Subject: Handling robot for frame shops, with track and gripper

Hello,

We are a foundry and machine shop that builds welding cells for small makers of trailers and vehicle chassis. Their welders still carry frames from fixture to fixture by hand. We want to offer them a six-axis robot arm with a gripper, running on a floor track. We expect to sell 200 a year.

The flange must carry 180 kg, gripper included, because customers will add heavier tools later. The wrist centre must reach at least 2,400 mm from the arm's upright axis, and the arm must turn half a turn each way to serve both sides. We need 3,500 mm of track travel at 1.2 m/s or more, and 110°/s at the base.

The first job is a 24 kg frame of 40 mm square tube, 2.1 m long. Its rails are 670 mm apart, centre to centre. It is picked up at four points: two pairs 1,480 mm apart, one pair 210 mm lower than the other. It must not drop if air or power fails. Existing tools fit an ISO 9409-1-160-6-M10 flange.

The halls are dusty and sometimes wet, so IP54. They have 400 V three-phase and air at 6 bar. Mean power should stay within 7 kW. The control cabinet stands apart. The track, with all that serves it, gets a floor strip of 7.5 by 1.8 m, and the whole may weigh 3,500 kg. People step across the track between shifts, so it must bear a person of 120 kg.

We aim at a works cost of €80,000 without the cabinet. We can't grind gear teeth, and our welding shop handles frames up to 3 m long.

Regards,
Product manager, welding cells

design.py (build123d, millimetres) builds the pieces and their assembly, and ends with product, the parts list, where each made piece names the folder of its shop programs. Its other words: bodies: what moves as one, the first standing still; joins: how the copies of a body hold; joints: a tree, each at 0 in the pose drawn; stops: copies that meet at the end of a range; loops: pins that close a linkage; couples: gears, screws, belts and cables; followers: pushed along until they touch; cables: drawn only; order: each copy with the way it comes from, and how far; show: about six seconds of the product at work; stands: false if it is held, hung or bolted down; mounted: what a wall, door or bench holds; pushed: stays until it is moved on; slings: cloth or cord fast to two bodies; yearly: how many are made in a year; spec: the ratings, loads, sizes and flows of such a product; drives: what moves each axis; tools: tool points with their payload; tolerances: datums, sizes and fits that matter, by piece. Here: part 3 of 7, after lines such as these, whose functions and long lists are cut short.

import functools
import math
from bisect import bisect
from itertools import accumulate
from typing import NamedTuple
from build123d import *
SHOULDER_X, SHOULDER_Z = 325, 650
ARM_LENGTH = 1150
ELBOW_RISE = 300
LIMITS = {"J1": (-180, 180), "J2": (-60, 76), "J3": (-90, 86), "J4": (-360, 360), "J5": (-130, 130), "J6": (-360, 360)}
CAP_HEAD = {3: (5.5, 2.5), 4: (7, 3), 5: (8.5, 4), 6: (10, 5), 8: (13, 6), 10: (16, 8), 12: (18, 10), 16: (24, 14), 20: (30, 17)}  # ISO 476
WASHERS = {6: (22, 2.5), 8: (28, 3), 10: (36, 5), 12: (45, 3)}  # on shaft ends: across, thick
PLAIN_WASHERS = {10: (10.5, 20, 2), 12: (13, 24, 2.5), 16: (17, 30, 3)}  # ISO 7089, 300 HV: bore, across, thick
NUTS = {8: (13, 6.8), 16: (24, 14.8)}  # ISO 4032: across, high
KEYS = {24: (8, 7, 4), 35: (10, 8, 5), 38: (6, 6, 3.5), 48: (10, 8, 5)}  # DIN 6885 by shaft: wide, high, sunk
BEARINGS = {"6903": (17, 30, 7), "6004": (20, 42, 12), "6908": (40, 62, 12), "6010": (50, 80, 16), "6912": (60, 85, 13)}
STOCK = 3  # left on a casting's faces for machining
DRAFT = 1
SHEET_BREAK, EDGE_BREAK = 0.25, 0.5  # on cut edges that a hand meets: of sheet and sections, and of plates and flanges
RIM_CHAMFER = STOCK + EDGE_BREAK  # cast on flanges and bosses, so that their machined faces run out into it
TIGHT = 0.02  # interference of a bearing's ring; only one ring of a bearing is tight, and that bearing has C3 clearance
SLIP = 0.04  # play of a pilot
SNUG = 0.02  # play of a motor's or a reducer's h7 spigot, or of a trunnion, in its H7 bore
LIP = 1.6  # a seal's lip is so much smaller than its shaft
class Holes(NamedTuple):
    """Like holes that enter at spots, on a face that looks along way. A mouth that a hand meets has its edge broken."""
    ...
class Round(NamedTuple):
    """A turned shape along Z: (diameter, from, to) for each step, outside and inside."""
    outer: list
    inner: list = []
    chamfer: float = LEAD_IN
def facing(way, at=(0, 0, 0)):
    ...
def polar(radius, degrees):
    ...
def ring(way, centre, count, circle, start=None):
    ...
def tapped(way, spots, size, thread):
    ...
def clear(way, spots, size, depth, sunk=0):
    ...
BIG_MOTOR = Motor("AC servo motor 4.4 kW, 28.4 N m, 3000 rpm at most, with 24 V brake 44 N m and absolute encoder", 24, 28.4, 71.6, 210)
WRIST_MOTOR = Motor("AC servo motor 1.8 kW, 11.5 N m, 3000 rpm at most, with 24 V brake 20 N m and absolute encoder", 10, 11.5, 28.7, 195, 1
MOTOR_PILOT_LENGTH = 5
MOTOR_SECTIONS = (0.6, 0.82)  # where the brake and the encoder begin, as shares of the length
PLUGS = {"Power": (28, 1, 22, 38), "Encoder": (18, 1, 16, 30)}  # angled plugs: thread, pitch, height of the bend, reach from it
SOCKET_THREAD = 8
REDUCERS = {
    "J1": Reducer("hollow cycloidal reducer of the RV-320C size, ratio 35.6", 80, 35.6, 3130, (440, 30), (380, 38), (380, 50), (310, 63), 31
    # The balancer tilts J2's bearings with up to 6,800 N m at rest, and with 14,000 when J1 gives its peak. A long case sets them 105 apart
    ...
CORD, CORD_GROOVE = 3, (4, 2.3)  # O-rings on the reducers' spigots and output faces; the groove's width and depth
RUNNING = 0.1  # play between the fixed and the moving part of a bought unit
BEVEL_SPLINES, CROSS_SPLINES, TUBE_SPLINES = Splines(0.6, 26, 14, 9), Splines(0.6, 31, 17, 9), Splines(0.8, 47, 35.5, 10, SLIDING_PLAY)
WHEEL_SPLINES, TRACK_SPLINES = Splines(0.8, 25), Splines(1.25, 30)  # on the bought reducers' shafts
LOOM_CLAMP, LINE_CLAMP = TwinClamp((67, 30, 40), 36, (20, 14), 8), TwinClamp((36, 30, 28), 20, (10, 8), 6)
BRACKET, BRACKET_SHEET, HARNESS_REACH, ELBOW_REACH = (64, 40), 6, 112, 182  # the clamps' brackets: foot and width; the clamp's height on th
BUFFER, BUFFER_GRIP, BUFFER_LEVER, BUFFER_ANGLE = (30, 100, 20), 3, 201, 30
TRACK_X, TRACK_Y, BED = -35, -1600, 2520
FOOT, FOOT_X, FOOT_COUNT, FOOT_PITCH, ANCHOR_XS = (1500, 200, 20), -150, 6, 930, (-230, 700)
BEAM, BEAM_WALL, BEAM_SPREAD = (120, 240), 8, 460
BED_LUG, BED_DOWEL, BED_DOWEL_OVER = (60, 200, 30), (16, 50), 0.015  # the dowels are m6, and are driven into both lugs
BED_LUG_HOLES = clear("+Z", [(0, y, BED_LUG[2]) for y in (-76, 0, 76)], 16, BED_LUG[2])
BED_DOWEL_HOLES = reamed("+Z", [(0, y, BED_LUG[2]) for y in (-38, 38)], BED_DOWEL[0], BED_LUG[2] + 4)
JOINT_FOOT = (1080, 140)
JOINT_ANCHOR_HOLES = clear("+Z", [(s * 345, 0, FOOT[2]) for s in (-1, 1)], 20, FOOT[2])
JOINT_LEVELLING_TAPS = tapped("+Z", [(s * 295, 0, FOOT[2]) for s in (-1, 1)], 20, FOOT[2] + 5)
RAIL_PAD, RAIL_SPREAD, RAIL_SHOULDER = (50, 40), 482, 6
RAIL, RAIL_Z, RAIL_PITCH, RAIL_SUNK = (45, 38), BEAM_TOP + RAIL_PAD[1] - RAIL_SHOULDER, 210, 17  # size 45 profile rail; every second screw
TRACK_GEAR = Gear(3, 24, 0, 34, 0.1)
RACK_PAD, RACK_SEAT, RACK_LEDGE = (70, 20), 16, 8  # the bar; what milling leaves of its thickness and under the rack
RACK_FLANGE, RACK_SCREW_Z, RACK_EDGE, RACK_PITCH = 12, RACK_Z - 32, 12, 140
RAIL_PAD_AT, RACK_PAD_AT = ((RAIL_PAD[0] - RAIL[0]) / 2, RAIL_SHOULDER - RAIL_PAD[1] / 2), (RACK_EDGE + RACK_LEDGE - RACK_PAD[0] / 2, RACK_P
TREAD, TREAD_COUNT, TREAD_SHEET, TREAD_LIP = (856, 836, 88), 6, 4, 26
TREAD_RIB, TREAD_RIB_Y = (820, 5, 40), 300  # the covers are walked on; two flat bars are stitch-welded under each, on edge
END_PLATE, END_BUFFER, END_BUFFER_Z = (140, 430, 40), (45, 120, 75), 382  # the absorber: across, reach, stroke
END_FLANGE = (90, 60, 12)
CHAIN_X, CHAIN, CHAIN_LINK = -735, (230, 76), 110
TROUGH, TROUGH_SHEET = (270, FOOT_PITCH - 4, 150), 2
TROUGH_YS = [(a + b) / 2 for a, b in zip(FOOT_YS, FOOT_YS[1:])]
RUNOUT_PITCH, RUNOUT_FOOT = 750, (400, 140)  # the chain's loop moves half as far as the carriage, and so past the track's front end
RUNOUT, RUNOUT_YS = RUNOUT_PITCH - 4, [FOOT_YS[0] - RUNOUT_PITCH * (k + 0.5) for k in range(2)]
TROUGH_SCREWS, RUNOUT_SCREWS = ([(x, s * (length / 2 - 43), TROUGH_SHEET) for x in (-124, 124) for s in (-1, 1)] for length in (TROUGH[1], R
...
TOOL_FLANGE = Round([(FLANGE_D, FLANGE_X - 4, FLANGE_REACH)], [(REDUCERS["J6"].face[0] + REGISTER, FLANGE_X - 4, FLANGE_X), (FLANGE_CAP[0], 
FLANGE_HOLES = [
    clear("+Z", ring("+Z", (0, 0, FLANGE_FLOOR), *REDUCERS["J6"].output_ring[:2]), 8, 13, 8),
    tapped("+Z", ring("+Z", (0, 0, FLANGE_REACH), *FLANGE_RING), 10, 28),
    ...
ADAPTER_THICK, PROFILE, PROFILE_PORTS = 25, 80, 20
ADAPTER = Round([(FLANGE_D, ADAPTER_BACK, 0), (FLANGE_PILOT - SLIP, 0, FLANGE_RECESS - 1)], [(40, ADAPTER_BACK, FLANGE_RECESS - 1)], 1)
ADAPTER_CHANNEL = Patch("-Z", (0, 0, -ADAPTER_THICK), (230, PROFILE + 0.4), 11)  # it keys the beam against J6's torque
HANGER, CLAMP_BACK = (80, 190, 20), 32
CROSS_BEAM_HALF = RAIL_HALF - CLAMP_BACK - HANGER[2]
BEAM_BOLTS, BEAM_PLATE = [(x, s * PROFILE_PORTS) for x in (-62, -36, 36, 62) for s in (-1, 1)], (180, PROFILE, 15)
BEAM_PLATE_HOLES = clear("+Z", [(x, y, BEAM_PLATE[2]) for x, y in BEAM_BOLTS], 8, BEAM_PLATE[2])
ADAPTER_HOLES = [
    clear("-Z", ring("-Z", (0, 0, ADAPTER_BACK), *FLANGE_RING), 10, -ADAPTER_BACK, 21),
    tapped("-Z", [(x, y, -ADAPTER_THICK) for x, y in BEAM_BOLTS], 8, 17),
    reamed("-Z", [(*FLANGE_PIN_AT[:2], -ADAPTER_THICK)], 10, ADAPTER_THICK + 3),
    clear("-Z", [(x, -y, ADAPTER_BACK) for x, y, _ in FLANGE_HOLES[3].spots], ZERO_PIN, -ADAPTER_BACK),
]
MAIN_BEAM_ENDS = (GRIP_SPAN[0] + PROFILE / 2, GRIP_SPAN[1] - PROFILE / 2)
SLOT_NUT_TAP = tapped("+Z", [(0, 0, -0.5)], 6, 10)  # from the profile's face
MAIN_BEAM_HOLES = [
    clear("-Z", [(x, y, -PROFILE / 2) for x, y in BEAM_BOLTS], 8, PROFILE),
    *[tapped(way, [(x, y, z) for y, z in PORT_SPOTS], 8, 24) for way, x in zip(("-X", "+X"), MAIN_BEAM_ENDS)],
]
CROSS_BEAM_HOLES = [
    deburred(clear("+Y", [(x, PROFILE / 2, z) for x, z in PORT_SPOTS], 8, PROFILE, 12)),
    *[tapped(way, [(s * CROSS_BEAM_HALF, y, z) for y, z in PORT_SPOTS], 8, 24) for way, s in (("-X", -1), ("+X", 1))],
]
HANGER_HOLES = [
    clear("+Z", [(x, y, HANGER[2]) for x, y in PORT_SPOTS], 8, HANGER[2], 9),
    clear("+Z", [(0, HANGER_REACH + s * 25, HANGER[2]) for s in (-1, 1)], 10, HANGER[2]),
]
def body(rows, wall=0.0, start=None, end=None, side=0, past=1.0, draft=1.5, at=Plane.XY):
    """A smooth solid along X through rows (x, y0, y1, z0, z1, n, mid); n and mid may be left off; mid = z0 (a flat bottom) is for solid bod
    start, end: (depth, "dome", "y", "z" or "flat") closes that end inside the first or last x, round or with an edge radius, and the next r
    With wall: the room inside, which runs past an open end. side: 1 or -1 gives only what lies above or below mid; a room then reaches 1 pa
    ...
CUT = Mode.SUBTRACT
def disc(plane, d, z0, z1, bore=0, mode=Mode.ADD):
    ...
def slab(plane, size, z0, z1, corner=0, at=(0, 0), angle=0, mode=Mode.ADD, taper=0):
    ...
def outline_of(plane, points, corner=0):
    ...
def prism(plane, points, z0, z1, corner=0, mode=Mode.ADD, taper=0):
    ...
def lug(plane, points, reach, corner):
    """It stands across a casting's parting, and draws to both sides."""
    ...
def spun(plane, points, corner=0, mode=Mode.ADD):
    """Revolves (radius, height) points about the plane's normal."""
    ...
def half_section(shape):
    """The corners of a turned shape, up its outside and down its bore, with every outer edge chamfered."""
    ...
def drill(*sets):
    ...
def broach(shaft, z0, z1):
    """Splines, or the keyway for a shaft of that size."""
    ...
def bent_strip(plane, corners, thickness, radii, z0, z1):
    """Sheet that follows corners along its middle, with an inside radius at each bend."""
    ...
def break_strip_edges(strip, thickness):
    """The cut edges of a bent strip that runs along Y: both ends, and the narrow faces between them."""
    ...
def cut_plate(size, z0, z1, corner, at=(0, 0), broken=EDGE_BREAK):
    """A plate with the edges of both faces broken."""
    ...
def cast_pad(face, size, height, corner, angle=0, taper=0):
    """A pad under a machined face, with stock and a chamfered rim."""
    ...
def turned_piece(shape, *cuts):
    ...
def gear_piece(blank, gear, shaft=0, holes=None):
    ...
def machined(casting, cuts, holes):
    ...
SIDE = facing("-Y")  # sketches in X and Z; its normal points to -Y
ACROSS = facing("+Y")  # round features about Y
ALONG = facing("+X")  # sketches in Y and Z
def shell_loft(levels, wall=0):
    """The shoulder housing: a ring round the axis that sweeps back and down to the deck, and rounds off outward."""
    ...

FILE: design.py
@functools.cache
def head_casting():
    shoulder, pivot, motor = facing("+Y", SHOULDER), facing("+Y", (SHOULDER_X, 0, PIVOT_Z)), facing("+Z", (*J1_MOTOR_AT[:2], 0))
    chin_at = (sum(CHIN_X) / 2, sum(CHIN_Y) / 2)
    with BuildPart() as deck_pocket:
        extrude(offset(outline_of(Plane.XY.offset(DECK_BOTTOM - 1), DECK_OUTLINE, 30), -DECK_SKIRT), amount=DECK_TOP - DECK_PLATE - DECK_BOTTOM + 1)
        disc(Plane.XY, 2 * NECK_R - 4, J1_Z, DECK_TOP, mode=CUT)
        slab(motor, (196, 196), CHAMBER_TOP, DECK_TOP, 20, angle=J1_MOTOR_ANGLE, mode=CUT)
        disc(facing("+Z", (*J1_ZERO_AT, 0)), ZERO_BOSS, J1_Z, DECK_TOP, mode=CUT)
    with BuildPart() as shell_room:
        add(shell_loft(SHELL_LEVELS, SHELL_WALL))
        disc(shoulder, 2 * 180, 0, 300, mode=CUT)
        slab(Plane.XY, (600, 2 * (SHELL_Y + SHELL_WALL)), 0, 1000, at=(CHIN_X[0] - 14 + 300, 0), mode=CUT)
    with BuildPart() as saddle:
        corners = [tuple((place * Pos(x, 0, 0)).position)[::2] for place, xs in zip(HEAD_BUFFERS, ((-24, 18), (-18, 24))) for x in xs]
        prism(SIDE, corners, -SADDLE_Y - BUFFER[1] / 2 - 2, -SADDLE_Y + BUFFER[1] / 2 + 2)
        disc(shoulder, 2 * SADDLE_R, -100, 100, mode=CUT)
    with BuildPart() as head:
        prism(Plane.XY, DECK_OUTLINE, DECK_BOTTOM, DECK_TOP, 30)
        fillet(head.edges().group_by(Axis.Z)[-1], 8)
        for x, way in ((EAR_REAR - STOCK, 1), (EAR_FRONT + STOCK, -1)):
            slab(ALONG, (2 * EAR_END, DECK_TOP - DECK_BOTTOM - 4), x, x + way * EAR_THICK, 10, (0, EAR_Z + 1))
        with BuildPart() as chin:
            slab(Plane.XY, (CHIN_X[1] - CHIN_X[0], CHIN_Y[1] - CHIN_Y[0]), DECK_BOTTOM + 2, CHIN_TOP, at=chin_at)
            fillet(chin.faces().sort_by(Axis.X)[-1].edges(), 48)
            prism(ALONG, [(LEDGE_Y, LEDGE_TOP), (LEDGE_Y, 500), (-250, 500), (-250, LEDGE_TOP)], 0, 600, 6, CUT)
        for y0, y1 in ((LUG_FACE - STOCK, BALANCER_Y - LUG_GAP / 2), (BALANCER_Y + LUG_GAP / 2, LEDGE_Y + 8)):
            prism(SIDE, [(SHOULDER_X + x, z) for x, z in ((-58, LEDGE_TOP - 10), (58, LEDGE_TOP - 10), (LUG_R - 4, PIVOT_Z + 17), (-LUG_R + 4, PIVOT_Z + 17))], -y1, -y0)
            disc(pivot, 2 * LUG_R, y0, y1)
        disc(pivot, EYE[0] + 10, BALANCER_Y - LUG_GAP / 2, BALANCER_Y + LUG_GAP / 2, mode=CUT)
        spun(Plane.XY, [(0, J1_Z - STOCK), (NECK_R, J1_Z - STOCK), (NECK_R, 298), (NECK_R - 8, 312), (NECK_R - 3, DECK_TOP - 10), (0, DECK_TOP - 10)])
        slab(Plane.XY, (60, NECK_LUG[1]), J1_Z + STOCK, NECK_LUG[2], 4, (NECK_LUG[0] - 30, 0))
        add(cast_pad(facing("+Z", J1_MOTOR_AT), (184, 184), J1_MOTOR_Z - CHAMBER_TOP, 14, J1_MOTOR_ANGLE))
        add(shell_loft(SHELL_LEVELS))
        prism(SIDE, SHELL_FIN, -SHELL_Y, -SHELL_Y - SHELL_FIN_THICK, 6, taper=2)
        for spot in DECK_PAD_SPOTS:
            slab(facing("-X", spot), DECK_PAD[:2], -1, DECK_PAD[2], 6, taper=20)
        add(saddle.part)
        add(deck_pocket.part, mode=CUT)
        add(shell_room.part, mode=CUT)
        slab(Plane.XY, (242, 250), DECK_BOTTOM - 1, CHIN_ROOF, 14, (SHOULDER_X + 16, 78), mode=CUT)
        slab(Plane.XY, (200, 100), DECK_BOTTOM - 1, LEDGE_TOP - 38, 24, (SHOULDER_X + 20, -110), mode=CUT)
        spun(Plane.XY, [(0, J1_Z - 10), (CHAMBER_R, J1_Z - 10), (CHAMBER_R, CHAMBER_TOP - 8), (CHAMBER_R - 8, CHAMBER_TOP), (0, CHAMBER_TOP)], mode=CUT)
        disc(Plane.XY, TUBE_D + 6, J1_Z, DECK_TOP + 20, mode=CUT)
        disc(Plane.XY, TUBE_SEAL[1] - 2 * STOCK, DECK_TOP - TUBE_SEAL[2] + STOCK, DECK_TOP + 20, mode=CUT)
        disc(motor, 76, CHAMBER_TOP - 10, J1_MOTOR_Z + 10, mode=CUT)
        disc(motor, BIG_MOTOR.pilot - 2 * STOCK, J1_MOTOR_Z - 5, J1_MOTOR_Z + 10, mode=CUT)
        spun(shoulder, [(0, 60), (163, 60), (163, J2_Y - STOCK), (132, J2_Y - STOCK), (132, J2_Y + 10), (118, J2_Y + 10), (114, J2_Y + 17), (0, J2_Y + 17)], mode=CUT)
        spun(shoulder, [(0, J2_MOTOR_Y), (CUP_R - 14, J2_MOTOR_Y), (CUP_R - 4, J2_MOTOR_Y + 10), (CUP_R, 240), (0, 240)], mode=CUT)
        slab(shoulder, (180, 180), J2_MOTOR_Y - 1, J2_MOTOR_Y + STOCK, 14)
        disc(shoulder, BIG_MOTOR.pilot - 2 * STOCK, J2_Y, 200, mode=CUT)
        disc(facing("+Y", (SHELL_CABLE_AT[0], 0, SHELL_CABLE_AT[1])), SHELL_CABLE_D, 180, 240, mode=CUT)
    return head.part


def make_head():
    return machined(head_casting(), HEAD_SEATS + EAR_PADS, [*HEAD_HOLES, J1_PORTS, J2_PORTS, HEAD_TOOLING, *EAR_TAPS, *HEAD_BUFFER_TAPS, HEAD_PIN_TAP, DECK_BRACKET_TAPS, DECK_HOLDER_TAPS, SHELL_TAP, SHELL_FIN_HOLE, *HEAD_ZEROS])

@functools.cache
def fork_bracket_casting():
    x, y, outer, inner = FORK_LOOP
    top = FORK_CENTRE[1] + FORK_FRAME[1] / 2
    with BuildPart() as bracket:
        with BuildSketch() as frame:
            with Locations(FORK_CENTRE):
                RectangleRounded(*FORK_FRAME, 22)
                RectangleRounded(*FORK_WINDOW, 12, mode=CUT)
        extrude(frame.sketch, amount=FORK_THICK / 2, taper=2)
        fillet(bracket.edges().group_by(Axis.Z)[-1], 5)
        with BuildSketch() as web:
            add(outline_of(Plane.XY, FORK_OUTLINE, 10))
            with Locations(FORK_EYE[:2]):
                Circle(FORK_EYE[2] / 2, mode=CUT)
        extrude(web.sketch, amount=FORK_WEB / 2 - 0.5, taper=2)
        for radius, mode in ((outer, Mode.ADD), (inner, CUT)):
            spread = radius / math.cos(math.radians(18)) + (y - top + 8) * math.tan(math.radians(18))
            with BuildSketch() as loop:
                with BuildLine():
                    Polyline((x - polar(radius, 18)[0], y + polar(radius, 18)[1]), (x - spread, top - 8), (x + spread, top - 8), (x + polar(radius, 18)[0], y + polar(radius, 18)[1]))
                    CenterArc((x, y), radius, 18, 144)
                make_face()
            if mode == Mode.ADD:
                solid_loop = loop.sketch
        extrude(solid_loop - loop.sketch, amount=10, dir=(0, 0, 1), taper=3)
        slab(Plane.XY, (72, 56), FORK_WEB / 2 - 1, FORK_WEB / 2 + 2, 8, (281, EAR_Z), taper=45)
        mirror(about=Plane.XY)
    return bracket.part


def make_fork_bracket():
    return machined(fork_bracket_casting(), FORK_PADS, [FORK_HOLES])


def make_j1_gear():
    return gear_piece(J1_GEAR_BLANK, J1_GEAR, holes=J1_GEAR_HOLES)


def make_j1_pinion():
    return gear_piece(J1_PINION, J1_PINION_GEAR, BIG_MOTOR.shaft)


def make_balancer_pin():
    return turned_piece(BALANCER_PIN)


# ---------------------------------------------------------------- lower arm
ARM_PLANE = Plane(origin=(0, 0, 0), x_dir=(0, 0, 1), z_dir=(0, 1, 0))


@functools.cache
def arm_room(wall):
    with BuildPart() as room:
        add(body(ARM_ROWS, wall, past=-40, at=ARM_PLANE))
        for z, hub, _ in HUBS:
            disc(facing("+Y", (0, 0, z)), 2 * hub[0] - 30 + 2 * wall - 2 * ARM_WALL + 12, -200, 200, mode=CUT)
    return room.part


@functools.cache
def lower_arm_casting():
    hatch, pin = facing("+Y", (0, 0, HATCH_Z)), facing("+Y", (0, 0, BALANCER_RISE))
    with BuildPart() as arm:
        add(body(ARM_ROWS, at=ARM_PLANE))
        for z, (radius, right, left, _, _), _ in HUBS:
            spun(facing("+Y", (0, 0, z)), [(0, right), (radius - 24, right), (radius - 9, right + 5), (radius - 2, right + 20), (radius, 0), (radius - 2, left - 5), (radius - 7, left), (0, left)])
        for limit, pad in zip(LIMITS["J2"], HEAD_BUFFERS):
            way = math.copysign(1, limit)
            face = Rot(0, -limit - way * STOP_OVERRUN, 0) * Pos(SHOULDER).inverse() * pad * Pos(0, 0, BUFFER[2])
            lug(Plane(face * Rot(90, 0, 0)).offset(SADDLE_Y), [(way * x, z) for x, z in ((-50, 0), (18, 0), (18, 18), (-50, 86))], BUFFER[1] / 2 + SADDLE_Y, 4)
        for limit, pad in zip(LIMITS["J3"], ELBOW_BUFFERS):
            landing = Pos(0, 0, ARM_LENGTH) * Rot(0, limit + math.copysign(STOP_OVERRUN, limit), 0) * pad * Pos(0, 0, BUFFER[2])
            lug(Plane(landing * Rot(90, 0, 0)), [(s * (BUFFER[0] / 2 + 4), z) for s, z in ((-1, 0), (1, 0), (1, 45), (-1, 45))], BUFFER[1] / 2, 3)
        lug(Plane(Pos(0, 0, ARM_LENGTH) * Rot(0, HUB_LUG_ANGLE, 0) * Rot(90, 0, 0)), [(x, UPPER_HUB[0] + z) for x, z in ((-24, -8), (24, -8), (12, 14), (-12, 14))], 16, 4)
        add(arm_room(ARM_WALL), mode=CUT)
        disc(hatch, HATCH_D + 20, HATCH_Y - 20, HATCH_Y + 4)
        spun(hatch, [(0, HATCH_Y + STOCK), (HATCH_D / 2 - STOCK, HATCH_Y + STOCK), (HATCH_D / 2 + 18, 100), (0, 100)], mode=CUT)  # the milled recess runs out into this flare
        disc(hatch, 108, 0, 100, mode=CUT)
        spun(pin, [(0, PIN_BOSS_Y - STOCK), (PIN_BOSS_D / 2 - RIM_CHAMFER, PIN_BOSS_Y - STOCK), (PIN_BOSS_D / 2, PIN_BOSS_Y + EDGE_BREAK), (PIN_BOSS_D / 2 + 1, -80), (PIN_BOSS_D / 2 + 16, -58), (34, PIN_FLOOR_Y + 12), (25, PIN_FLOOR_Y + 20), (25, 54), (0, 54)])  # the boss ties both walls
        add(cast_pad(facing("-Y", HOLDER_AT), (31, 123), -HOLDER_AT[1], 10, taper=DRAFT))
        for tap, turn, depth in zip(ARM_CLAMP_TAPS, ARM_CLAMP_TURNS, (20, 36)):
            slab(facing(tap.way, tap.spots[0]), (LOOM_CLAMP.size[0] + 3, LOOM_CLAMP.size[1] + 3), -depth, 0, 6, angle=turn, taper=2)
        slab(facing("+Y", ARM_ZEROS[1].spots[0]), (ZERO_BOSS + 8, ZERO_BOSS + 4), -30, 0, 6, taper=2)
        for _, z in HARNESS_WINDOWS:
            disc(facing("-X", (0, 0, z)), HARNESS_WINDOW_D, 100, 200, mode=CUT)
        for z, (radius, right, left, seat, screws), reducer in HUBS:
            hub, cup, pilot, circle = facing("+Y", (0, 0, z)), reducer.body[0] / 2 + 4, reducer.face[0] / 2 - STOCK, reducer.output_ring[1] / 2
            spun(hub, [(0, seat - 4), (circle - 24, seat - 4), (circle - 20, seat + STOCK), (pilot, seat + STOCK), (pilot, seat + 6), (cup - 2, seat + 6), (cup, 100), (0, 100)], mode=CUT)
            spun(hub, [(0, screws), (circle - 24, screws), (circle - 22, screws - STOCK), (circle + 24, screws - STOCK), (circle + 36, right - 2), (0, right - 2)], mode=CUT)
    return arm.part


def make_lower_arm():
    return machined(lower_arm_casting(), ARM_SEATS, [*ARM_HOLES, *ARM_PORTS, HATCH_TAPS, HOLDER_TAPS, ARM_PIN_TAP, ARM_SIDE_TAPS, *ARM_CLAMP_TAPS, *ARM_DOWELS, *ARM_ZEROS])


HATCH_COVER_D, HATCH_HOLES = HATCH_D - 4, ring("+Z", (0, 0, HATCH_SHEET), *HATCH_SCREWS)


def make_hatch_cover():
    with BuildPart() as cover:
        disc(Plane.XY, HATCH_COVER_D, 0, HATCH_SHEET)
        drill(clear("+Z", HATCH_HOLES, 6, HATCH_SHEET))
    return cover.part


# ---------------------------------------------------------------- elbow casing
@functools.cache
def elbow_casing_casting():
    roll, wall_front = facing("+X", (0, 0, ELBOW_RISE)), GEARCASE_X + GEARCASE_WALL
    flange_r, flange_x = GEARCASE_FLANGE[0], J4_X - GEARCASE_FLANGE[1]
    with BuildPart() as web_room:
        prism(SIDE, WEB_ROOM, WEB_WALL - WEB_Y[1], -WEB_WALL - WEB_Y[0], WEB_FILLET + 2)
        fillet(web_room.edges().filter_by(SIDE), WEB_FILLET)
    with BuildPart() as haunch:
        slab(SIDE, (4 * J4_X, 4 * J4_X), -WEB_Y[0], -WEB_Y[0] - WEB_WALL)
        slab(SIDE, (200, 200), -WEB_Y[0], BUFFER[1] / 2 + 2, WEB_CORNER, (HAUNCH_X + 100, HAUNCH_Z + 100))
        fillet(haunch.faces().filter_by(SIDE).sort_by(Axis.Y)[1].inner_wires()[0].edges(), HAUNCH_FILLET)
        extrude(offset(outline_of(SIDE, WEB_OUTLINE, WEB_CORNER), -1), amount=GEARCASE_R, both=True, mode=Mode.INTERSECT)
    with BuildPart() as casing:
        prism(SIDE, WEB_OUTLINE, -WEB_Y[0], -WEB_Y[1], WEB_CORNER, taper=DRAFT)
        fillet(casing.edges().group_by(Axis.Y)[-1], WEB_FILLET)
        add(haunch.part)
        prism(SIDE, SOCKET_PAD, 1 - WEB_Y[1], -SOCKET_Y - STOCK, 16, taper=3)
        slab(facing("+Z", LIFTING_AT), LIFTING_BOSS, -42, 0, 14, taper=8)
        slab(SIDE, (20, 56), 1 - WEB_Y[1], -WEB_Y[1] - 10, 4, (206, 8), taper=5)
        spun(ACROSS, [(0, ELBOW_Y), (ELBOW_R - 5, ELBOW_Y), (ELBOW_R, ELBOW_Y + 5), (ELBOW_R - 3, 140), (ELBOW_R - 7, ELBOW_RIM - 4), (ELBOW_R - 11, ELBOW_RIM), (0, ELBOW_RIM)])
        spun(roll, [(0, GEARCASE_X), (GEARCASE_R - 10, GEARCASE_X), (GEARCASE_R - 2, GEARCASE_X + 8), (GEARCASE_R, flange_x - 10), (flange_r, flange_x), (flange_r, J4_X - EDGE_BREAK), (flange_r - RIM_CHAMFER, J4_X + STOCK), (0, J4_X + STOCK)])
        for x, y, z in WRIST_MOTOR_SPOTS[:2]:
            with BuildPart() as boss:
                slab(facing("+X", (0, y, z)), (130, 130), x - STOCK, POCKET_END + 13, 22)
                fillet(boss.edges().group_by(Axis.X)[-1], 16)
        slab(roll, (130, 130), J6_MOTOR_X - STOCK, GEARCASE_X + 1, 14)
        add(cast_pad(facing("-Y", CLAMP_PAD_AT), (46, 120), 34, 10))
        slab(Plane(ELBOW_BRACKET), (BRACKET[0] + 8, 92), -20, 0, 8, (BRACKET[0] / 2, 23))
        slab(SIDE, (50, ZERO_BOSS), -ELBOW_LUG_Y[1], -ELBOW_LUG_Y[0], 10, tuple(0.945 * v for v in J3_ZERO_AT), math.degrees(math.atan2(*J3_ZERO_AT[::-1])))
        slab(facing("+Y", JUNCTION_AT), (100, 110), -20, 0, 14, (0, 48), taper=DRAFT)
        prism(SIDE, [(-245, 105), (-175, 20), (-60, 165), (-110, 200), (-180, 200)], 19 - JUNCTION_AT[1], 1 - JUNCTION_AT[1], 10, taper=DRAFT)
        prism(SIDE, STOP_CHEEK, -ELBOW_LUG_Y[1], -ELBOW_LUG_Y[0], 10)
        prism(facing("+X", STOP_POST_AT), STOP_POST, -STOP_POST_WIDE / 2, STOP_POST_WIDE / 2, 4)
        add(web_room.part, mode=CUT)
        for way, spot in WEB_WINDOWS.items():
            disc(facing(way, spot), WEB_WINDOW_D, -WEB_WALL - WEB_FILLET - 1, 10, mode=CUT)
        spun(ACROSS, [(0, 40), (163, 40), (163, J3_Y - STOCK), (132, J3_Y - STOCK), (132, J3_Y + 10), (118, J3_Y + 10), (114, J3_Y + 17), (0, J3_Y + 17)], mode=CUT)
        spun(ACROSS, [(0, J3_MOTOR_Y), (ELBOW_CUP_R - 8, J3_MOTOR_Y), (ELBOW_CUP_R - 1, J3_MOTOR_Y + 8), (ELBOW_CUP_R + 2, 230), (0, 230)], mode=CUT)
        slab(ACROSS, (180, 180), J3_MOTOR_Y - 2, J3_MOTOR_Y + STOCK, 14, angle=45)
        disc(ACROSS, BIG_MOTOR.pilot - 2 * STOCK, J3_Y, 200, mode=CUT)
        disc(roll, REDUCERS["J4"].spigot[0] - 4, wall_front, J4_X + 10, mode=CUT)
        disc(roll, 70, J6_MOTOR_X - 10, J4_X, mode=CUT)
        disc(roll, BEARINGS["6010"][1] - 2 * STOCK, HUB_X + STOCK, J4_X, mode=CUT)
        for x, y, z in WRIST_MOTOR_SPOTS:
            disc(facing("+X", (x, y, z)), WRIST_MOTOR.pilot - 2 * STOCK, -10, POCKET_END - x if x == GEARCASE_X else 4, mode=CUT)
        for spot in SCREW_BOSS_SPOTS:
            disc(facing("+X", spot), SCREW_BOSS[0], GEARCASE_WALL, GEARCASE_WALL + SCREW_BOSS[1])
    return casing.part


def make_elbow_casing():
    return machined(elbow_casing_casting(), ELBOW_SEATS, [*ELBOW_HOLES, J3_PORTS, J4_PORTS, JUNCTION_TAPS, CLAMP_PAD_TAPS, SOCKET_TAPS, SOCKET_PLATE_TAPS, LIFTING_TAP, ELBOW_BUFFER_TAPS, ELBOW_BRACKET_TAPS, J3_ZERO, J4_ZERO])


def make_socket_plate():
    """Its X and Y are the casing's X and Z, and its outer face lies on Z = 0."""
    with BuildPart() as plate:
        prism(Plane.XY, SOCKET_PAD, 0, SOCKET_SHEET, 16)
        drill(*[clear("-Z", [(x, z, 0) for x, _, z in taps.spots], taps.d, SOCKET_SHEET) for taps in (SOCKET_TAPS, SOCKET_PLATE_TAPS)])
    return plate.part


def make_j4_gear():
    return gear_piece(J4_GEAR_BLANK, J4_GEAR, holes=J4_GEAR_HOLES)


def make_j4_pinion():
    return gear_piece(J4_PINION, J4_PINION_GEAR, WRIST_MOTOR.shaft)


def make_j5_gear():
    return gear_piece(J5_GEAR_BLANK, J5_GEAR, 48)


def make_j5_pinion():
    return gear_piece(J5_PINION, J5_PINION_GEAR, WRIST_MOTOR.shaft)


def make_j5_hub():
    return turned_piece(J5_HUB, J5_HUB_KEY, *J5_HUB_SPLINES)


def make_j6_coupling():
    across, end = COUPLING_COLLAR
    with BuildPart() as coupling:
        add(turned_piece(J6_COUPLING, J6_COUPLING_GROOVE, J6_COUPLING_SEAT, J6_COUPLING_TAP, J6_COUPLING_HOLE, *J6_COUPLING_SPLINES))
        broach(WRIST_MOTOR.shaft, COUPLING_MOUTH, J6_COUPLING_GROOVE.z0)
        slab(Plane.XY, (across, COUPLING_SLIT), COUPLING_MOUTH, end, at=(-across / 2, 0), mode=CUT)
        slab(Plane.XY, (across, across), end, end + COUPLING_SLIT, at=(-across / 2, 0), mode=CUT)
    return coupling.part


# ---------------------------------------------------------------- forearm
@functools.cache
def forearm_casting():
    rear, front, inside = FOREARM_X + FOREARM_FLANGE + 2, FOREARM_END - FOREARM_FLANGE - 2, FOREARM_R - FOREARM_WALL
    pilot, (collar, collar_end) = REDUCERS["J4"].face[0] / 2 - STOCK, COLLAR
    rim = lambda radius, start, end: [(radius - RIM_CHAMFER, start), (radius, start + RIM_CHAMFER), (radius, end - RIM_CHAMFER), (radius - RIM_CHAMFER, end)]
    with BuildPart() as forearm:
        spun(ALONG, [
            (29, FOREARM_X - STOCK), (pilot, FOREARM_X - STOCK), (pilot, FOREARM_X - 4 - STOCK), *rim(FOREARM_FLANGE_R, FOREARM_X - 4 - STOCK, rear), (collar + 6, rear + 2), (collar, rear + 8),
            (collar - 1, collar_end), (FOREARM_R + 1, collar_end + 8), (FOREARM_R, 640), (FOREARM_TIP_R, front - 8), (FOREARM_TIP_R + 6, front - 2), *rim(WRIST_FLANGE_R, front, FOREARM_END + STOCK),
            (FOREARM_SPIGOT / 2 + STOCK, FOREARM_END + STOCK), (FOREARM_SPIGOT / 2 + STOCK, FOREARM_END + 6 + STOCK), (54, FOREARM_END + 6 + STOCK), (54, front), (FOREARM_TIP_R - FOREARM_WALL, front - 24),
            (inside, 640), (inside + 3, rear + 8), (inside - 7, rear - 8), (29, rear - 8),
        ])
        slab(Plane.XY, (rear - FOREARM_X + 7, ZERO_LUG[0]), FOREARM_FLANGE_R - 6, ZERO_LUG[1], 6, ((rear + FOREARM_X - 7) / 2, 0), taper=2)
        chamfer(forearm.faces().sort_by(Axis.Z)[-1].edges(), RIM_CHAMFER)
        slab(Plane.XY, (60, 28), collar - 6, collar + 14, 6, (rear + 42, 0), taper=4)
        slab(facing("+Z", FOREARM_CLAMP_TAP.spots[0]), (38, 28), -26, 0, 6, taper=4)
        for side in (-1, 1):
            prism(ALONG, [(side * y, z) for y, z in ((collar - 4, -9), (collar + 5, -4), (collar + 6, 0), (collar + 5, 4), (collar - 4, 9))], rear + 12, collar_end - 4)
    return forearm.part


def make_forearm():
    return machined(forearm_casting(), FOREARM_SEATS + FOREARM_BACKS, [*FOREARM_HOLES, FOREARM_CLAMP_TAP])


def make_drive_tube(tube):
    outside, bore, start, end = tube
    return bar(outside, start + TUBE_END, end - TUBE_END, bore)


def make_tube_end(shape, splines, tap):
    with BuildPart() as end:
        spun(Plane.XY, half_section(shape))
        broach(splines, 0, TUBE_SPLINED)
        drill(tap)
    return end.part


# ---------------------------------------------------------------- wrist
@functools.cache
def wrist_body_casting():
    with BuildPart() as nose:
        add(body(NOSE_ROWS, draft=0.5))
        spun(ALONG, [(0, NOSE_REAR - STOCK), (WRIST_FLANGE_R - RIM_CHAMFER, NOSE_REAR - STOCK), (WRIST_FLANGE_R, NOSE_REAR + EDGE_BREAK), (WRIST_FLANGE_R, NOSE_REAR + 34), (WRIST_FLANGE_R - 4, NOSE_REAR + 40), (76, NOSE_REAR + 52), (0, NOSE_REAR + 52)])
        spun(ACROSS, [(0, J5_Y - STOCK), (J5_BOSS[0] - RIM_CHAMFER, J5_Y - STOCK), (J5_BOSS[0], J5_Y + EDGE_BREAK), (J5_BOSS[0], J5_BOSS[1] - 3), (J5_BOSS[0] - 3, J5_BOSS[1]), (NOSE_R + 3, J5_BOSS[1] + 2), (NOSE_R, J5_BOSS[1] + 5), (NOSE_R, NOSE_HALF - 6), (NOSE_R - 6, NOSE_HALF), (0, NOSE_HALF)])
        for turn in range(0, 360, 90):
            rib = [(polar(r, turn)[0] + polar(w, turn + 90)[0], polar(r, turn)[1] + polar(w, turn + 90)[1]) for r, w in NOSE_RIB]
            prism(ALONG, rib, NOSE_REAR + 30, NOSE_REAR + 84, taper=3)
        spun(ALONG, [(0, NOSE_REAR - 10), (67, NOSE_REAR - 10), (67, NOSE_REAR + 5), (64, NOSE_REAR + 5), (66, NOSE_REAR + 45), (64, SLEEVE_X - 30), (50, SLEEVE_X - 14), (50, SLEEVE_X - STOCK), (SLEEVE_D / 2 - STOCK, SLEEVE_X - STOCK), (SLEEVE_D / 2 - STOCK, SLEEVE_X + 36), (41, SLEEVE_X + 39), (41, -64), (38.5, -60), (38.5, -15), (0, -15)], mode=CUT)
        spun(ACROSS, [(0, J5_Y - 10), (75, J5_Y - 10), (75, J5_Y + 6), (50, J5_Y + 6), (50, 26), (37, 38), (37, NOSE_HALF + 5), (0, NOSE_HALF + 5)], mode=CUT)
        disc(ACROSS, BEARINGS["6912"][1] - 2 * STOCK, CHEEK_BEARING_Y + STOCK, NOSE_HALF + 5, mode=CUT)
    return nose.part


def make_wrist_body():
    return machined(wrist_body_casting(), NOSE_SEATS, [*NOSE_HOLES, NOSE_PORTS])


def cheek_outline(inset=0):
    half, corner = CHEEK_HALF - inset, CHEEK_CORNER - 0.6 * inset
    rear = [(corner - half, half), (-half, half - corner), (-half, corner - half), (corner - half, -half)]
    return rear + [(CROSS_X - x, -z) for x, z in rear]


def gear_room(y0, y1):
    for x in (0, CROSS_X):
        disc(facing("+Y", (x, 0, 0)), 2 * GEAR_ROOM_R, y0, y1, mode=CUT)
    slab(ACROSS, (CROSS_X, 96), y0, y1, at=(CROSS_X / 2, 0), mode=CUT)


@functools.cache
def tilt_housing_casting():
    front, slope = J6_X + STOCK, math.tan(math.radians(WEDGE_ANGLE))
    with BuildPart() as bridge:
        disc(ALONG, 2 * YOKE_R, WEDGE_X, front)
        slab(ALONG, (-SIDE_Y + STOCK, 2 * SIDE_TAIL), WEDGE_X, J6_X, 6, ((SIDE_Y - STOCK) / 2, 0))
        prism(SIDE, [(WEDGE_X + 5, -5 * slope), (WEDGE_X + 5, 5 * slope), (WEDGE_X + 110, 110 * slope), (WEDGE_X + 110, -110 * slope)], -200, 200, mode=Mode.INTERSECT)
        disc(ACROSS, 2 * J5_BOSS[0] + 8, -200, J5_BOSS[1] + 5, mode=CUT)
    with BuildPart() as housing:
        prism(SIDE, cheek_outline(), -CHEEK_TOP - STOCK, -CHEEK_Y, 20, taper=DRAFT)
        fillet(housing.edges().group_by(Axis.Y)[0], 6)
        slab(SIDE, (100, 300), -YOKE_R - 2, 0, at=(J6_X + 50, 0), mode=CUT)
        add(bridge.part)
        gear_room(CHEEK_FLOOR, CHEEK_TOP + 10)
        for x, y in ((0, CHEEK_Y - 1), (CROSS_X, -28)):
            disc(facing("+Y", (x, 0, 0)), 84, CHEEK_FLOOR - 1, CHEEK_FLOOR + STOCK)
            disc(facing("+Y", (x, 0, 0)), TRUNNION_D - 2 * STOCK, y, CHEEK_TOP, mode=CUT)
        disc(ALONG, 58, CROSS_X + 6, front, mode=CUT)
        disc(ALONG, REDUCERS["J6"].spigot[0] - 2 * STOCK, J6_X - 6, front, mode=CUT)
    return housing.part

def make_tilt_housing():
    return machined(tilt_housing_casting(), YOKE_SEATS, YOKE_HOLES + J6_PORTS)


@functools.cache
def side_plate_casting():
    tangent = polar(SIDE_R, math.degrees(math.atan2(SIDE_TAIL, J6_X) + math.acos(SIDE_R / math.hypot(J6_X, SIDE_TAIL))))
    with BuildPart() as plate:
        with BuildSketch(SIDE.offset(-SIDE_Y - STOCK)) as outline:
            with BuildLine():
                Polyline(tangent, (J6_X, SIDE_TAIL), (J6_X, -SIDE_TAIL), (tangent[0], -tangent[1]))
                ThreePointArc(tangent, (-SIDE_R, 0), (tangent[0], -tangent[1]))
            make_face()
            fillet(outline.vertices().group_by(Axis.X)[-1], 12)
        extrude(outline.sketch, amount=SIDE_THICK + STOCK, dir=(0, -1, 0))
        draft(plate.faces().sort_by(Axis.Y)[1:-1], SIDE.offset(-SIDE_Y - STOCK), 2)
        fillet(plate.edges().group_by(Axis.Y)[0], 4)
    return plate.part


def make_side_plate():
    with BuildPart() as plate:
        add(machined(side_plate_casting(), SIDE_SEATS, [*SIDE_HOLES, SIDE_PORT]))
        chamfer(plate.faces().sort_by(Axis.Y)[-1].outer_wire().edges(), EDGE_BREAK)
    return plate.part


@functools.cache
def gear_cover_casting():
    top = CHEEK_TOP + COVER_THICK
    with BuildPart() as cover:
        loft([outline_of(SIDE.offset(-y), cheek_outline(inset), 20 - inset) for y, inset in ((CHEEK_TOP - STOCK, 0), (top - 6, 1), (top, 7))], ruled=True)
        with BuildSketch(SIDE.offset(STOCK + 1 - CHEEK_TOP)) as room:
            with Locations((CROSS_X / 2, 0)):
                SlotCenterToCenter(CROSS_X, 2 * GEAR_ROOM_R)
            with Locations(*[(x, z * 1.2) for x, z in COVER_SPOTS if x == CROSS_X / 2]):
                Circle(28, mode=CUT)
        extrude(room.sketch, amount=COVER_ROOM + STOCK + 1, dir=(0, 1, 0), taper=3, mode=CUT)
    return cover.part


def make_gear_cover():
    return machined(gear_cover_casting(), [COVER_FACE], [COVER_HOLES, COVER_PORTS])


def make_input_sleeve():
    return turned_piece(SLEEVE, SLEEVE_HOLES)


def make_j5_stub_shaft():
    return turned_piece(J5_STUB, J5_STUB_KEY, BORE_RING_GROOVE, PINION_RING_GROOVE, *J5_STUB_SPLINES)


def make_j6_stub_shaft():
    return turned_piece(J6_STUB, J6_STUB_TAP, SHAFT_RING_GROOVE, *sum(J6_STUB_SPLINES, []))


def make_trunnion():
    return turned_piece(TRUNNION, TRUNNION_HOLES)


def make_cross_shaft():
    return turned_piece(CROSS_SHAFT, *CROSS_SHAFT_TAPS, *sum(CROSS_SHAFT_SPLINES, []))


def make_cross_gear():
    return gear_piece(CROSS_GEAR_BLANK, CROSS_GEAR, CROSS_SPLINES)


def make_tool_flange():
    return turned_piece(TOOL_FLANGE, *FLANGE_HOLES)


# ---------------------------------------------------------------- gripper
def profile_outline():
    """An 80 x 80 extrusion with a T-slot in each side, four hollow corners and a hollow middle."""
    half = PROFILE / 2
    side = [(half - 3, -half), (half, 3 - half), (half, -4), (half - 4, -4), (half - 4, -10), (half - 9, -10), (half - 13, -5), (half - 13, 5), (half - 9, 10), (half - 4, 10), (half - 4, 4), (half, 4)]
    turned = lambda points: [(x * c - y * s, x * s + y * c) for c, s in ((1, 0), (0, 1), (-1, 0), (0, -1)) for x, y in points]
    corner = [(half - 4, 14), (half - 4, half - 6), (half - 6, half - 4), (14, half - 4), (14, 28), (25, 28), (28, 25), (28, 14)]
    corners = turned(corner)
    return turned(side), [turned([(22, -5), (22, 5)]), *[corners[k : k + len(corner)] for k in range(0, len(corners), len(corner))]]


def extrusion(x0, x1, holes):
    outer, voids = profile_outline()
    with BuildPart() as beam:
        prism(ALONG, outer, x0, x1)
        for void in voids:
            prism(ALONG, void, x0, x1, mode=CUT)
        chamfer(beam.edges().filter_by(ALONG), SHEET_BREAK)
        drill(*holes)
    return beam.part


def make_main_beam():
    return extrusion(*MAIN_BEAM_ENDS, MAIN_BEAM_HOLES)


def make_cross_beam():
    return extrusion(-CROSS_BEAM_HALF, CROSS_BEAM_HALF, CROSS_BEAM_HOLES)


def make_gripper_adapter():
    return turned_piece(ADAPTER, ADAPTER_CHANNEL, *ADAPTER_HOLES)


def make_beam_plate():
    with BuildPart() as plate:
        slab(Plane.XY, BEAM_PLATE[:2], 0, BEAM_PLATE[2])
        drill(BEAM_PLATE_HOLES)
    return plate.part


def make_clamp_hanger():
    with BuildPart() as hanger:
        slab(Plane.XY, HANGER[:2], 0, HANGER[2], at=(0, (HANGER[1] - PROFILE) / 2))
        drill(*HANGER_HOLES)
    return hanger.part


# ---------------------------------------------------------------- track and carriage
def make_foot_plate():
    with BuildPart() as foot:
        add(cut_plate(FOOT[:2], 0, FOOT[2], 10))
        drill(ANCHOR_HOLES, LEVELLING_TAPS, FOOT_TAPS, CHAIN_FOOT_TAPS)
    return foot.part


def make_joint_foot():
    with BuildPart() as foot:
        add(cut_plate(JOINT_FOOT, 0, FOOT[2], 10))
        drill(JOINT_ANCHOR_HOLES, JOINT_LEVELLING_TAPS)
    return foot.part


def make_track_beam():
    with BuildPart() as beam:
        slab(SIDE, BEAM, -BED / 2, BED / 2, 1.5 * BEAM_WALL)
        slab(SIDE, [size - 2 * BEAM_WALL for size in BEAM], -BED / 2, BED / 2, 0.5 * BEAM_WALL, mode=CUT)
        drill(BEAM_TREAD_TAPS)
    return beam.part


def make_rail_pad():
    """About the middle of the rail's seat; the shoulder stands on +X."""
    with BuildPart() as pad:
        slab(SIDE, RAIL_PAD, -BED / 2, BED / 2, at=RAIL_PAD_AT)
        slab(SIDE, (RAIL[0], RAIL_SHOULDER), -BED / 2, BED / 2, at=(0, RAIL_SHOULDER / 2), mode=CUT)
        drill(PAD_TAPS)
    return pad.part


def make_rack_pad():
    """About the line of the rack's screws on its seat; the ledge stands on +X."""
    with BuildPart() as pad:
        slab(SIDE, RACK_PAD, -BED / 2, BED / 2, at=RACK_PAD_AT)
        slab(SIDE, RACK_PAD, -BED / 2, BED / 2, at=(RACK_EDGE - RACK_PAD[0] / 2, RACK_PAD[1] / 2), mode=CUT)
        drill(RACK_TAPS, RACK_PAD_ZERO)
    return pad.part


def make_bed_lug():
    with BuildPart() as lug:
        slab(Plane.XY, BED_LUG[:2], 0, BED_LUG[2])
        drill(BED_LUG_HOLES, BED_DOWEL_HOLES)
    return lug.part


END_PLATE_AT = (0, END_PLATE[1] / 2)


def make_end_plate():
    with BuildPart() as plate:
        add(cut_plate(END_PLATE[:2], 0, END_PLATE[2], 10, END_PLATE_AT))
        drill(END_BORE, END_TAPS)
    return plate.part


def hat_corners(width, height, lip, sheet):
    x, z = (width - sheet) / 2, height - sheet / 2
    return [(-width / 2 - lip, sheet / 2), (-x, sheet / 2), (-x, z), (x, z), (x, sheet / 2), (width / 2 + lip, sheet / 2)]


TREAD_STRIP = (hat_corners(TREAD[0], TREAD[2], TREAD_LIP, TREAD_SHEET), TREAD_SHEET, [TREAD_SHEET] * 4)
HOOD_STRIP = (hat_corners(HOOD[0], HOOD[2], HOOD_LIP, HOOD_SHEET), HOOD_SHEET, [HOOD_SHEET, HOOD_RADIUS, HOOD_RADIUS, HOOD_SHEET])
TROUGH_STRIP = ([(s * (TROUGH[0] - TROUGH_SHEET) / 2, z) for s, z in ((-1, TROUGH[2]), (-1, TROUGH_SHEET / 2), (1, TROUGH_SHEET / 2), (1, TROUGH[2]))], TROUGH_SHEET, [TROUGH_SHEET] * 2)
SHELF_STRIP = (hat_corners(CHAIN[0] - 2, CHAIN[1], SHELF_LIP, TROUGH_SHEET), TROUGH_SHEET, [TROUGH_SHEET] * 4)
STAND_STRIP = ([(STAND[1], STAND_SHEET / 2), (STAND_SHEET / 2, STAND_SHEET / 2), (STAND_SHEET / 2, STAND[2] - STAND_SHEET / 2), (STAND[1], STAND[2] - STAND_SHEET / 2)], STAND_SHEET, [8, 8])
GUARD_STRIP = ([(GUARD_LIP, -GUARD_SHEET / 2), (GUARD_SHEET / 2, -GUARD_SHEET / 2), (GUARD_SHEET / 2, -GUARD_OUTLINE[1][1])], GUARD_SHEET, [5])
TROUGH_CHAIN_HOLES = [(x, CHAIN_FIXED_Y + y - TROUGH_YS[1], TROUGH_SHEET) for x, y in CHAIN_SCREWS]
SHELF_HOLES = [clear("+Z", TROUGH_SCREWS, 6, TROUGH_SHEET), Holes("+Z", [(x, y, CHAIN[1]) for x, y, _ in TROUGH_CHAIN_HOLES], SHELF_ACCESS, TROUGH_SHEET + 1)]
CHAIN_FOOT_TAPS = tapped("+Z", [(CHAIN_X - FOOT_X + x, y, FOOT[2]) for x, y in CHAIN_SCREWS], 8, FOOT[2] + 3)


def make_tread_cover():
    with BuildPart() as cover:
        bent_strip(SIDE, *TREAD_STRIP, -TREAD[1] / 2, TREAD[1] / 2)
        break_strip_edges(cover, TREAD_SHEET)
        drill(clear("+Z", TREAD_HOLES, 6, TREAD_SHEET))
    return cover.part


def make_tread_rib():
    with BuildPart() as rib:
        slab(Plane.XY, TREAD_RIB[:2], -TREAD_RIB[2], 0)
    return rib.part


def make_chain_trough():
    with BuildPart() as trough:
        bent_strip(SIDE, *TROUGH_STRIP, -TROUGH[1] / 2, TROUGH[1] / 2)
        break_strip_edges(trough, TROUGH_SHEET)
        drill(clear("+Z", TROUGH_SCREWS, 6, TROUGH_SHEET), clear("+Z", TROUGH_CHAIN_HOLES, 8, TROUGH_SHEET))
    return trough.part


def make_glide_shelf():
    with BuildPart() as shelf:
        bent_strip(SIDE, *SHELF_STRIP, -TROUGH[1] / 2, TROUGH[1] / 2)
        drill(*SHELF_HOLES)
    return shelf.part


def make_runout_trough():
    with BuildPart() as trough:
        bent_strip(SIDE, *TROUGH_STRIP, -RUNOUT / 2, RUNOUT / 2)
        break_strip_edges(trough, TROUGH_SHEET)
        drill(clear("+Z", RUNOUT_SCREWS, 6, TROUGH_SHEET))
    return trough.part


def make_runout_foot():
    with BuildPart() as foot:
        add(cut_plate(RUNOUT_FOOT, 0, FOOT[2], 10))
        drill(*RUNOUT_FOOT_HOLES)
    return foot.part


def carriage_blank():
    return cut_plate(CARRIAGE[:2], CARRIAGE_UNDER, CARRIAGE_TOP, 15, (CARRIAGE_X, 0))


def make_carriage():
    return machined(carriage_blank(), [*CARRIAGE_SEATS, GEARBOX_SEAT], [*CARRIAGE_HOLES, CARRIAGE_TOOLING])


def make_track_pinion():
    return gear_piece(TRACK_PINION, TRACK_GEAR, TRACK_SPLINES)


def make_motor_hood():
    with BuildPart() as hood:
        bent_strip(SIDE, *HOOD_STRIP, -HOOD[1] / 2, HOOD[1] / 2)
        break_strip_edges(hood, HOOD_SHEET)
        drill(clear("+Z", HOOD_HOLES, 6, HOOD_SHEET))
    return hood.part


def make_hood_end():
    half, top = HOOD[0] / 2 - HOOD_SHEET, HOOD[2] - HOOD_SHEET
    with BuildPart() as end:
        with BuildSketch() as outline:
            Rectangle(2 * half, top, align=(Align.CENTER, Align.MIN))
            fillet(outline.vertices().group_by(Axis.Y)[-1], HOOD_RADIUS)
            SlotCenterToCenter(2 * HOOD_ARCH[1], HOOD_ARCH[0], rotation=90, mode=CUT)
        extrude(amount=HOOD_SHEET)
    return end.part


def make_pinion_guard():
    with BuildPart() as guard:
        bent_strip(ALONG, *GUARD_STRIP, 0, GUARD_OUTLINE[-1][0])
        prism(SIDE, [(x, -z) for x, z in GUARD_OUTLINE], -GUARD_LIP, 0, mode=Mode.INTERSECT)
        drill(clear("-Z", GUARD_HOLES, 6, GUARD_SHEET))
    return guard.part


def make_chain_arm():
    wide, high, long, wall = CHAIN_ARM
    with BuildPart() as arm:
        slab(ALONG, (wide, high), -long / 2, long / 2, 2 * wall, (0, high / 2))
        slab(ALONG, (wide - 2 * wall, high - 2 * wall), -long / 2, long / 2, wall, (0, high / 2), mode=CUT)
        chamfer(arm.edges().filter_by(ALONG), SHEET_BREAK)
        drill(CHAIN_ARM_HOLES, CHAIN_ARM_ACCESS)
    return arm.part


def make_chain_stand():
    with BuildPart() as stand:
        bent_strip(ALONG, *STAND_STRIP, -STAND[0] / 2, STAND[0] / 2)
        drill(STAND_HOLES)
    return stand.part


# ---------------------------------------------------------------- bought: fasteners, bearings and seals
def hexagon(plane, across, z0, z1, mode=Mode.ADD):
    with BuildSketch(plane.offset(z0)) as outline:
        RegularPolygon(across / 2, 6, major_radius=False)
    extrude(outline.sketch, amount=z1 - z0, mode=mode)


def bar(d, z0, z1, bore=0):
    with BuildPart() as piece:
        disc(Plane.XY, d, z0, z1, bore)
    return piece.part


def make_cap_screw(size, length):
    head, socket = CAP_HEAD[size]
    with BuildPart() as screw:
        spun(Plane.XY, [(0, -length), (size / 2, -length), (size / 2, 0), (head / 2, 0), (head / 2, 0.9 * size), (head / 2 - 0.1 * size, size), (0, size)])
        hexagon(Plane.XY, socket, 0.45 * size, size, CUT)
    return screw.part


def make_set_screw(size, length):
    with BuildPart() as screw:
        spun(Plane.XY, [(0, -length), (size / 2 - 0.6, -length), (size / 2, 0.6 - length), (size / 2, 0), (0, 0)])
        hexagon(Plane.XY, size / 2, -0.4 * length, 0, CUT)
    return screw.part


def make_shoulder_screw():
    """ISO 7379, on the face that it is screwed against."""
    top = LEVER[2] + 0.25
    with BuildPart() as screw:
        spun(Plane.XY, half_section(Round([(LEVER_TAP.d, -LEVER_SCREW_THREAD, 0), (LEVER_PIVOT - SLIP, 0, top), (30, top, top + 14)], [], 0.4)))
        hexagon(Plane.XY, 10, top + 6, top + 14, CUT)
    return screw.part


def make_nut(size):
    across, high = NUTS[size]
    with BuildPart() as nut:
        hexagon(Plane.XY, across, 0, high)
        disc(Plane.XY, size, 0, high, mode=CUT)
    return nut.part


def make_slot_nut():
    with BuildPart() as nut:
        slab(Plane.XY, (22, 19), -8.8, -4)
        slab(Plane.XY, (22, 7.7), -4, -0.5)
        drill(SLOT_NUT_TAP)
    return nut.part


def make_washer(size):
    return bar(WASHERS[size][0], 0, WASHERS[size][1], size + 0.5)


def make_plain_washer(size):
    bore, across, thick = PLAIN_WASHERS[size]
    return bar(across, 0, thick, bore)


def key_length(seat):
    return seat.b[2] - seat.a[2] + seat.width


def make_key(shaft, seat):
    with BuildPart() as key:
        with BuildSketch(ALONG):
            SlotOverall(key_length(seat), seat.width, rotation=90)
        extrude(amount=KEYS[shaft][1])
    return key.part


def make_dowel(d, length, oversize=0):
    return turned_piece(Round([(d + oversize, 0, length)], [], d / 10))


def make_diamond_pin(d, length):
    """Its upper half bears only across X, which points to the pilot beside it."""
    with BuildPart() as pin:
        spun(Plane.XY, half_section(Round([(d + TIGHT, 0, length / 2), (d - SLIP, length / 2, length)], [], d / 10)))
        for side in (-1, 1):
            prism(Plane.XY, [(side * x * d, y * d) for x, y in ((0.04, 0.6), (0.35, 0), (0.04, -0.6), (0.6, -0.6), (0.6, 0.6))], length / 2, length, mode=CUT)
    return pin.part


def make_snap_ring(inside, outside, thick):
    with BuildPart() as snap:
        disc(Plane.XY, outside, -thick, 0, inside)
        slab(Plane.XY, (outside, outside / 6), -thick, 0, at=(outside / 2, 0), mode=CUT)
    return snap.part


def make_needle_bearing():
    bore, outside, width = NEEDLES
    return turned_piece(Round([(outside + TIGHT / 2, 0, width)], [(bore + SLIP, 0, width)]))


def make_bearing_ring(number, outer):
    bore, outside, width = BEARINGS[number]
    race, ball = bore + 0.32 * (outside - bore), 0.1 * (outside - bore)
    with BuildPart() as ring_:
        disc(Plane.XY, outside if outer else race, 0, width, race + 0.5 if outer else bore)
        with Locations((0, 0, width / 2)):
            Torus(race / 2, ball + outer * RUNNING / 2, mode=CUT if outer else Mode.ADD)
    return ring_.part


def make_lip_seal(shaft, seat, width):
    lip, back = (shaft - LIP) / 2, seat / 2
    with BuildPart() as seal:
        spun(Plane.XY, [(lip, 0.3 * width), (lip + 2, 0.15 * width), (lip + 2.8, 0.7 * width), (back - 2, 0.7 * width), (back - 2, 0), (back, 0), (back, width), (lip + 1.8, width)])
    return seal.part


def make_sealing_cap(seat, width):
    return turned_piece(Round([(seat + 0.4, 0, width)], [(seat - 4, 0, width - 2), (0, width - 2, width)]))


def make_o_ring(bore, cord=CORD):
    with BuildPart() as ring_:
        Torus((bore + cord) / 2, cord / 2)
    return ring_.part


def spigot_ring_bore(reducer):
    return round(reducer.spigot[0] - 2 * CORD_GROOVE[1], 1)


def face_ring_bore(reducer):
    """Inside the output's screws."""
    _, circle, size = reducer.output_ring
    return circle - 2 * size + 2 - CORD


GREASE_PLUG_LENGTH = 8


def make_grease_plug():
    with BuildPart() as plug:
        spun(Plane.XY, half_section(Round([(10, -GREASE_PLUG_LENGTH, 0)])))
        hexagon(Plane.XY, 5, -4, 0, CUT)
    return plug.part


def make_buffer(size, holes):
    with BuildPart() as pad:
        slab(Plane.XY, size[:2], 0, size[2], 4)
        drill(holes)
    return pad.part


def make_end_buffer():
    (across, reach, stroke), button = END_BUFFER, 18
    collar = reach - button - stroke
    with BuildPart() as absorber:
        spun(Plane.XY, half_section(Round([(across, -120, collar), (14, collar, reach - button), (35, reach - button, reach)], [], 1.5)))
        slab(Plane.XY, END_FLANGE[:2], 0, END_FLANGE[2], 5)
        drill(clear("+Z", END_SCREWS, 8, END_FLANGE[2]))
    return absorber.part


# ---------------------------------------------------------------- bought: servo motors, with the flange on Z = 0 and the shaft up
def motor_frame(motor, z0, z1, fins):
    """A length of the square frame, scalloped at the corners so that a key reaches the flange's screws."""
    corner = motor.square / math.sqrt(2)
    with BuildSketch(Plane.XY.offset(z0)) as outline:
        Rectangle(motor.square - 2, motor.square - 2)
        with PolarLocations(corner, 4, 45):
            Circle(corner - motor.circle / 2 + motor.screw + 2, mode=CUT)
        with PolarLocations(motor.square / 2, 3, 90, 270):
            with GridLocations(1, motor.square / 14, 1, fins):
                Rectangle(10, 5, mode=CUT)
    extrude(outline.sketch, amount=z1 - z0)


def screw_head(plane, size):
    disc(plane, CAP_HEAD[size][0], 0, size)
    hexagon(plane, CAP_HEAD[size][1], size / 2, size, CUT)


def socket_spot(motor, plug):
    """Where a plug's socket ends, on the +X side."""
    return (motor.square / 2 + 14, 0, -0.46 * motor.length) if plug == "Power" else (0.3 * motor.square + 16, 0, -0.91 * motor.length)


def motor_socket(motor, plug):
    end, thread = facing("+X", socket_spot(motor, plug)), PLUGS[plug][0]
    disc(end, thread, -SOCKET_THREAD - 2, 0)
    slab(end, (thread + 10, thread + 6), -20, -SOCKET_THREAD - 2, 4)

def make_motor_housing(motor):
    back = -MOTOR_SECTIONS[0] * motor.length
    with BuildPart() as housing:
        slab(Plane.XY, (motor.square, motor.square), -motor.flange, 0, 12)
        spun(Plane.XY, half_section(Round([(motor.pilot - SNUG, -1, MOTOR_PILOT_LENGTH)])))
        motor_frame(motor, back, -motor.flange, 7)
        motor_socket(motor, "Power")
        disc(Plane.XY, 0.82 * motor.square, back, -motor.flange, mode=CUT)
        disc(Plane.XY, motor.shaft + 5 + RUNNING, back, MOTOR_PILOT_LENGTH, mode=CUT)
        drill(clear("+Z", ring("+Z", (0, 0, 0), 4, motor.circle), motor.screw, motor.flange - 1)._replace(depth=motor.flange + 0.1))
    return housing.part


def make_motor_stator(motor):
    back, front = 4 - MOTOR_SECTIONS[0] * motor.length, -motor.flange - 4
    with BuildPart() as stator:
        disc(Plane.XY, 0.82 * motor.square, back + 10, front - 10, 0.56 * motor.square)
        disc(Plane.XY, 0.74 * motor.square, back, front, 0.6 * motor.square)
    return stator.part


def motor_end_tap(motor):
    return tapped("+Z", [(0, 0, motor.reach)], motor.end_screw, 2.4 * motor.end_screw)


def make_motor_rotor(motor):
    brake, encoder = (-share * motor.length for share in MOTOR_SECTIONS)
    journal, (wide, high, sunk) = motor.shaft + 5, KEYS[motor.shaft]
    steps = [(16, encoder - 16, encoder + 8), (journal, encoder + 8, brake - 22), (0.6 * motor.square, brake - 22, brake - 14), (journal, brake - 14, brake + 14)]
    steps += [(0.55 * motor.square, brake + 14, -motor.flange - 14), (journal, -motor.flange - 14, motor.shoulder), (motor.shaft, motor.shoulder, motor.reach)]
    with BuildPart() as rotor:
        spun(Plane.XY, half_section(Round(steps)))
        slab(facing("+X", (motor.shaft / 2 - sunk, 0, motor.reach - 23)), (wide, 36), 0, high, wide / 2 - 0.5)
        drill(motor_end_tap(motor))
    return rotor.part


def make_motor_brake(motor):
    front, back = (-share * motor.length for share in MOTOR_SECTIONS)
    with BuildPart() as brake:
        motor_frame(motor, back, front, 7)
        for spot in ring("-Z", (0, 0, back), 4, 0.8 * motor.square):
            screw_head(facing("-Z", spot), 6)
        disc(Plane.XY, motor.shaft + 5 + RUNNING, back + 8 - RUNNING, front, mode=CUT)
        disc(Plane.XY, 0.6 * motor.square + 4, front - 22 - RUNNING, front - 14 + RUNNING, mode=CUT)
        disc(Plane.XY, 18, back, front, mode=CUT)
    return brake.part


def make_motor_encoder(motor):
    front = -MOTOR_SECTIONS[1] * motor.length
    with BuildPart() as encoder:
        disc(Plane.XY, 0.6 * motor.square, -motor.length, front)
        fillet(encoder.edges().group_by(Axis.Z)[0], 6)
        for spot in ring("-Z", (0, 0, -motor.length), 4, 0.6 * motor.square - 22):
            screw_head(facing("-Z", spot), 4)
        motor_socket(motor, "Encoder")
        disc(Plane.XY, 0.6 * motor.square - 14, 4 - motor.length, front - 18, mode=CUT)
        disc(Plane.XY, 17, front - 18, front, mode=CUT)
    return encoder.part


def make_plug(plug):
    """Its nut lies along Z, and the cable leaves along +X."""
    thread, _, height, reach = PLUGS[plug]
    with BuildPart() as angled:
        spun(Plane.XY, half_section(Round([(thread + 6, -SOCKET_THREAD, 6), (0.8 * thread, 6, height)], [(thread, -SOCKET_THREAD, 0), (0, 0, height)], 1)))
        spun(facing("+X", (0, 0, height)), half_section(Round([(thread - 2, -thread / 2, reach - 12), (0.7 * thread, reach - 12, reach)], [], 2)))
    return angled.part


# ---------------------------------------------------------------- bought: cycloidal reducers
RING_PINS, PIN_SIZE = 30, 5  # the lobes stop short of the pins


def level(reducer, share):
    """A height inside the case, as a share of its working length."""
    start = min(2, 12 - reducer.spigot[1])
    return start + share * (reducer.body[1] - start)


def crank_spots(reducer, start=0):
    return [polar(0.28 * reducer.core, start + 120 * k) for k in range(3)]


def case_holes(reducer):
    return clear("+Z", ring("+Z", (0, 0, reducer.flange[1]), *reducer.case_ring[:2]), reducer.case_ring[2], reducer.flange[1] - 1)


def output_taps(reducer):
    size = reducer.output_ring[2]
    return tapped("+Z", ring("+Z", (0, 0, reducer.face[1]), *reducer.output_ring[:2]), size, math.ceil(1.7 * size))
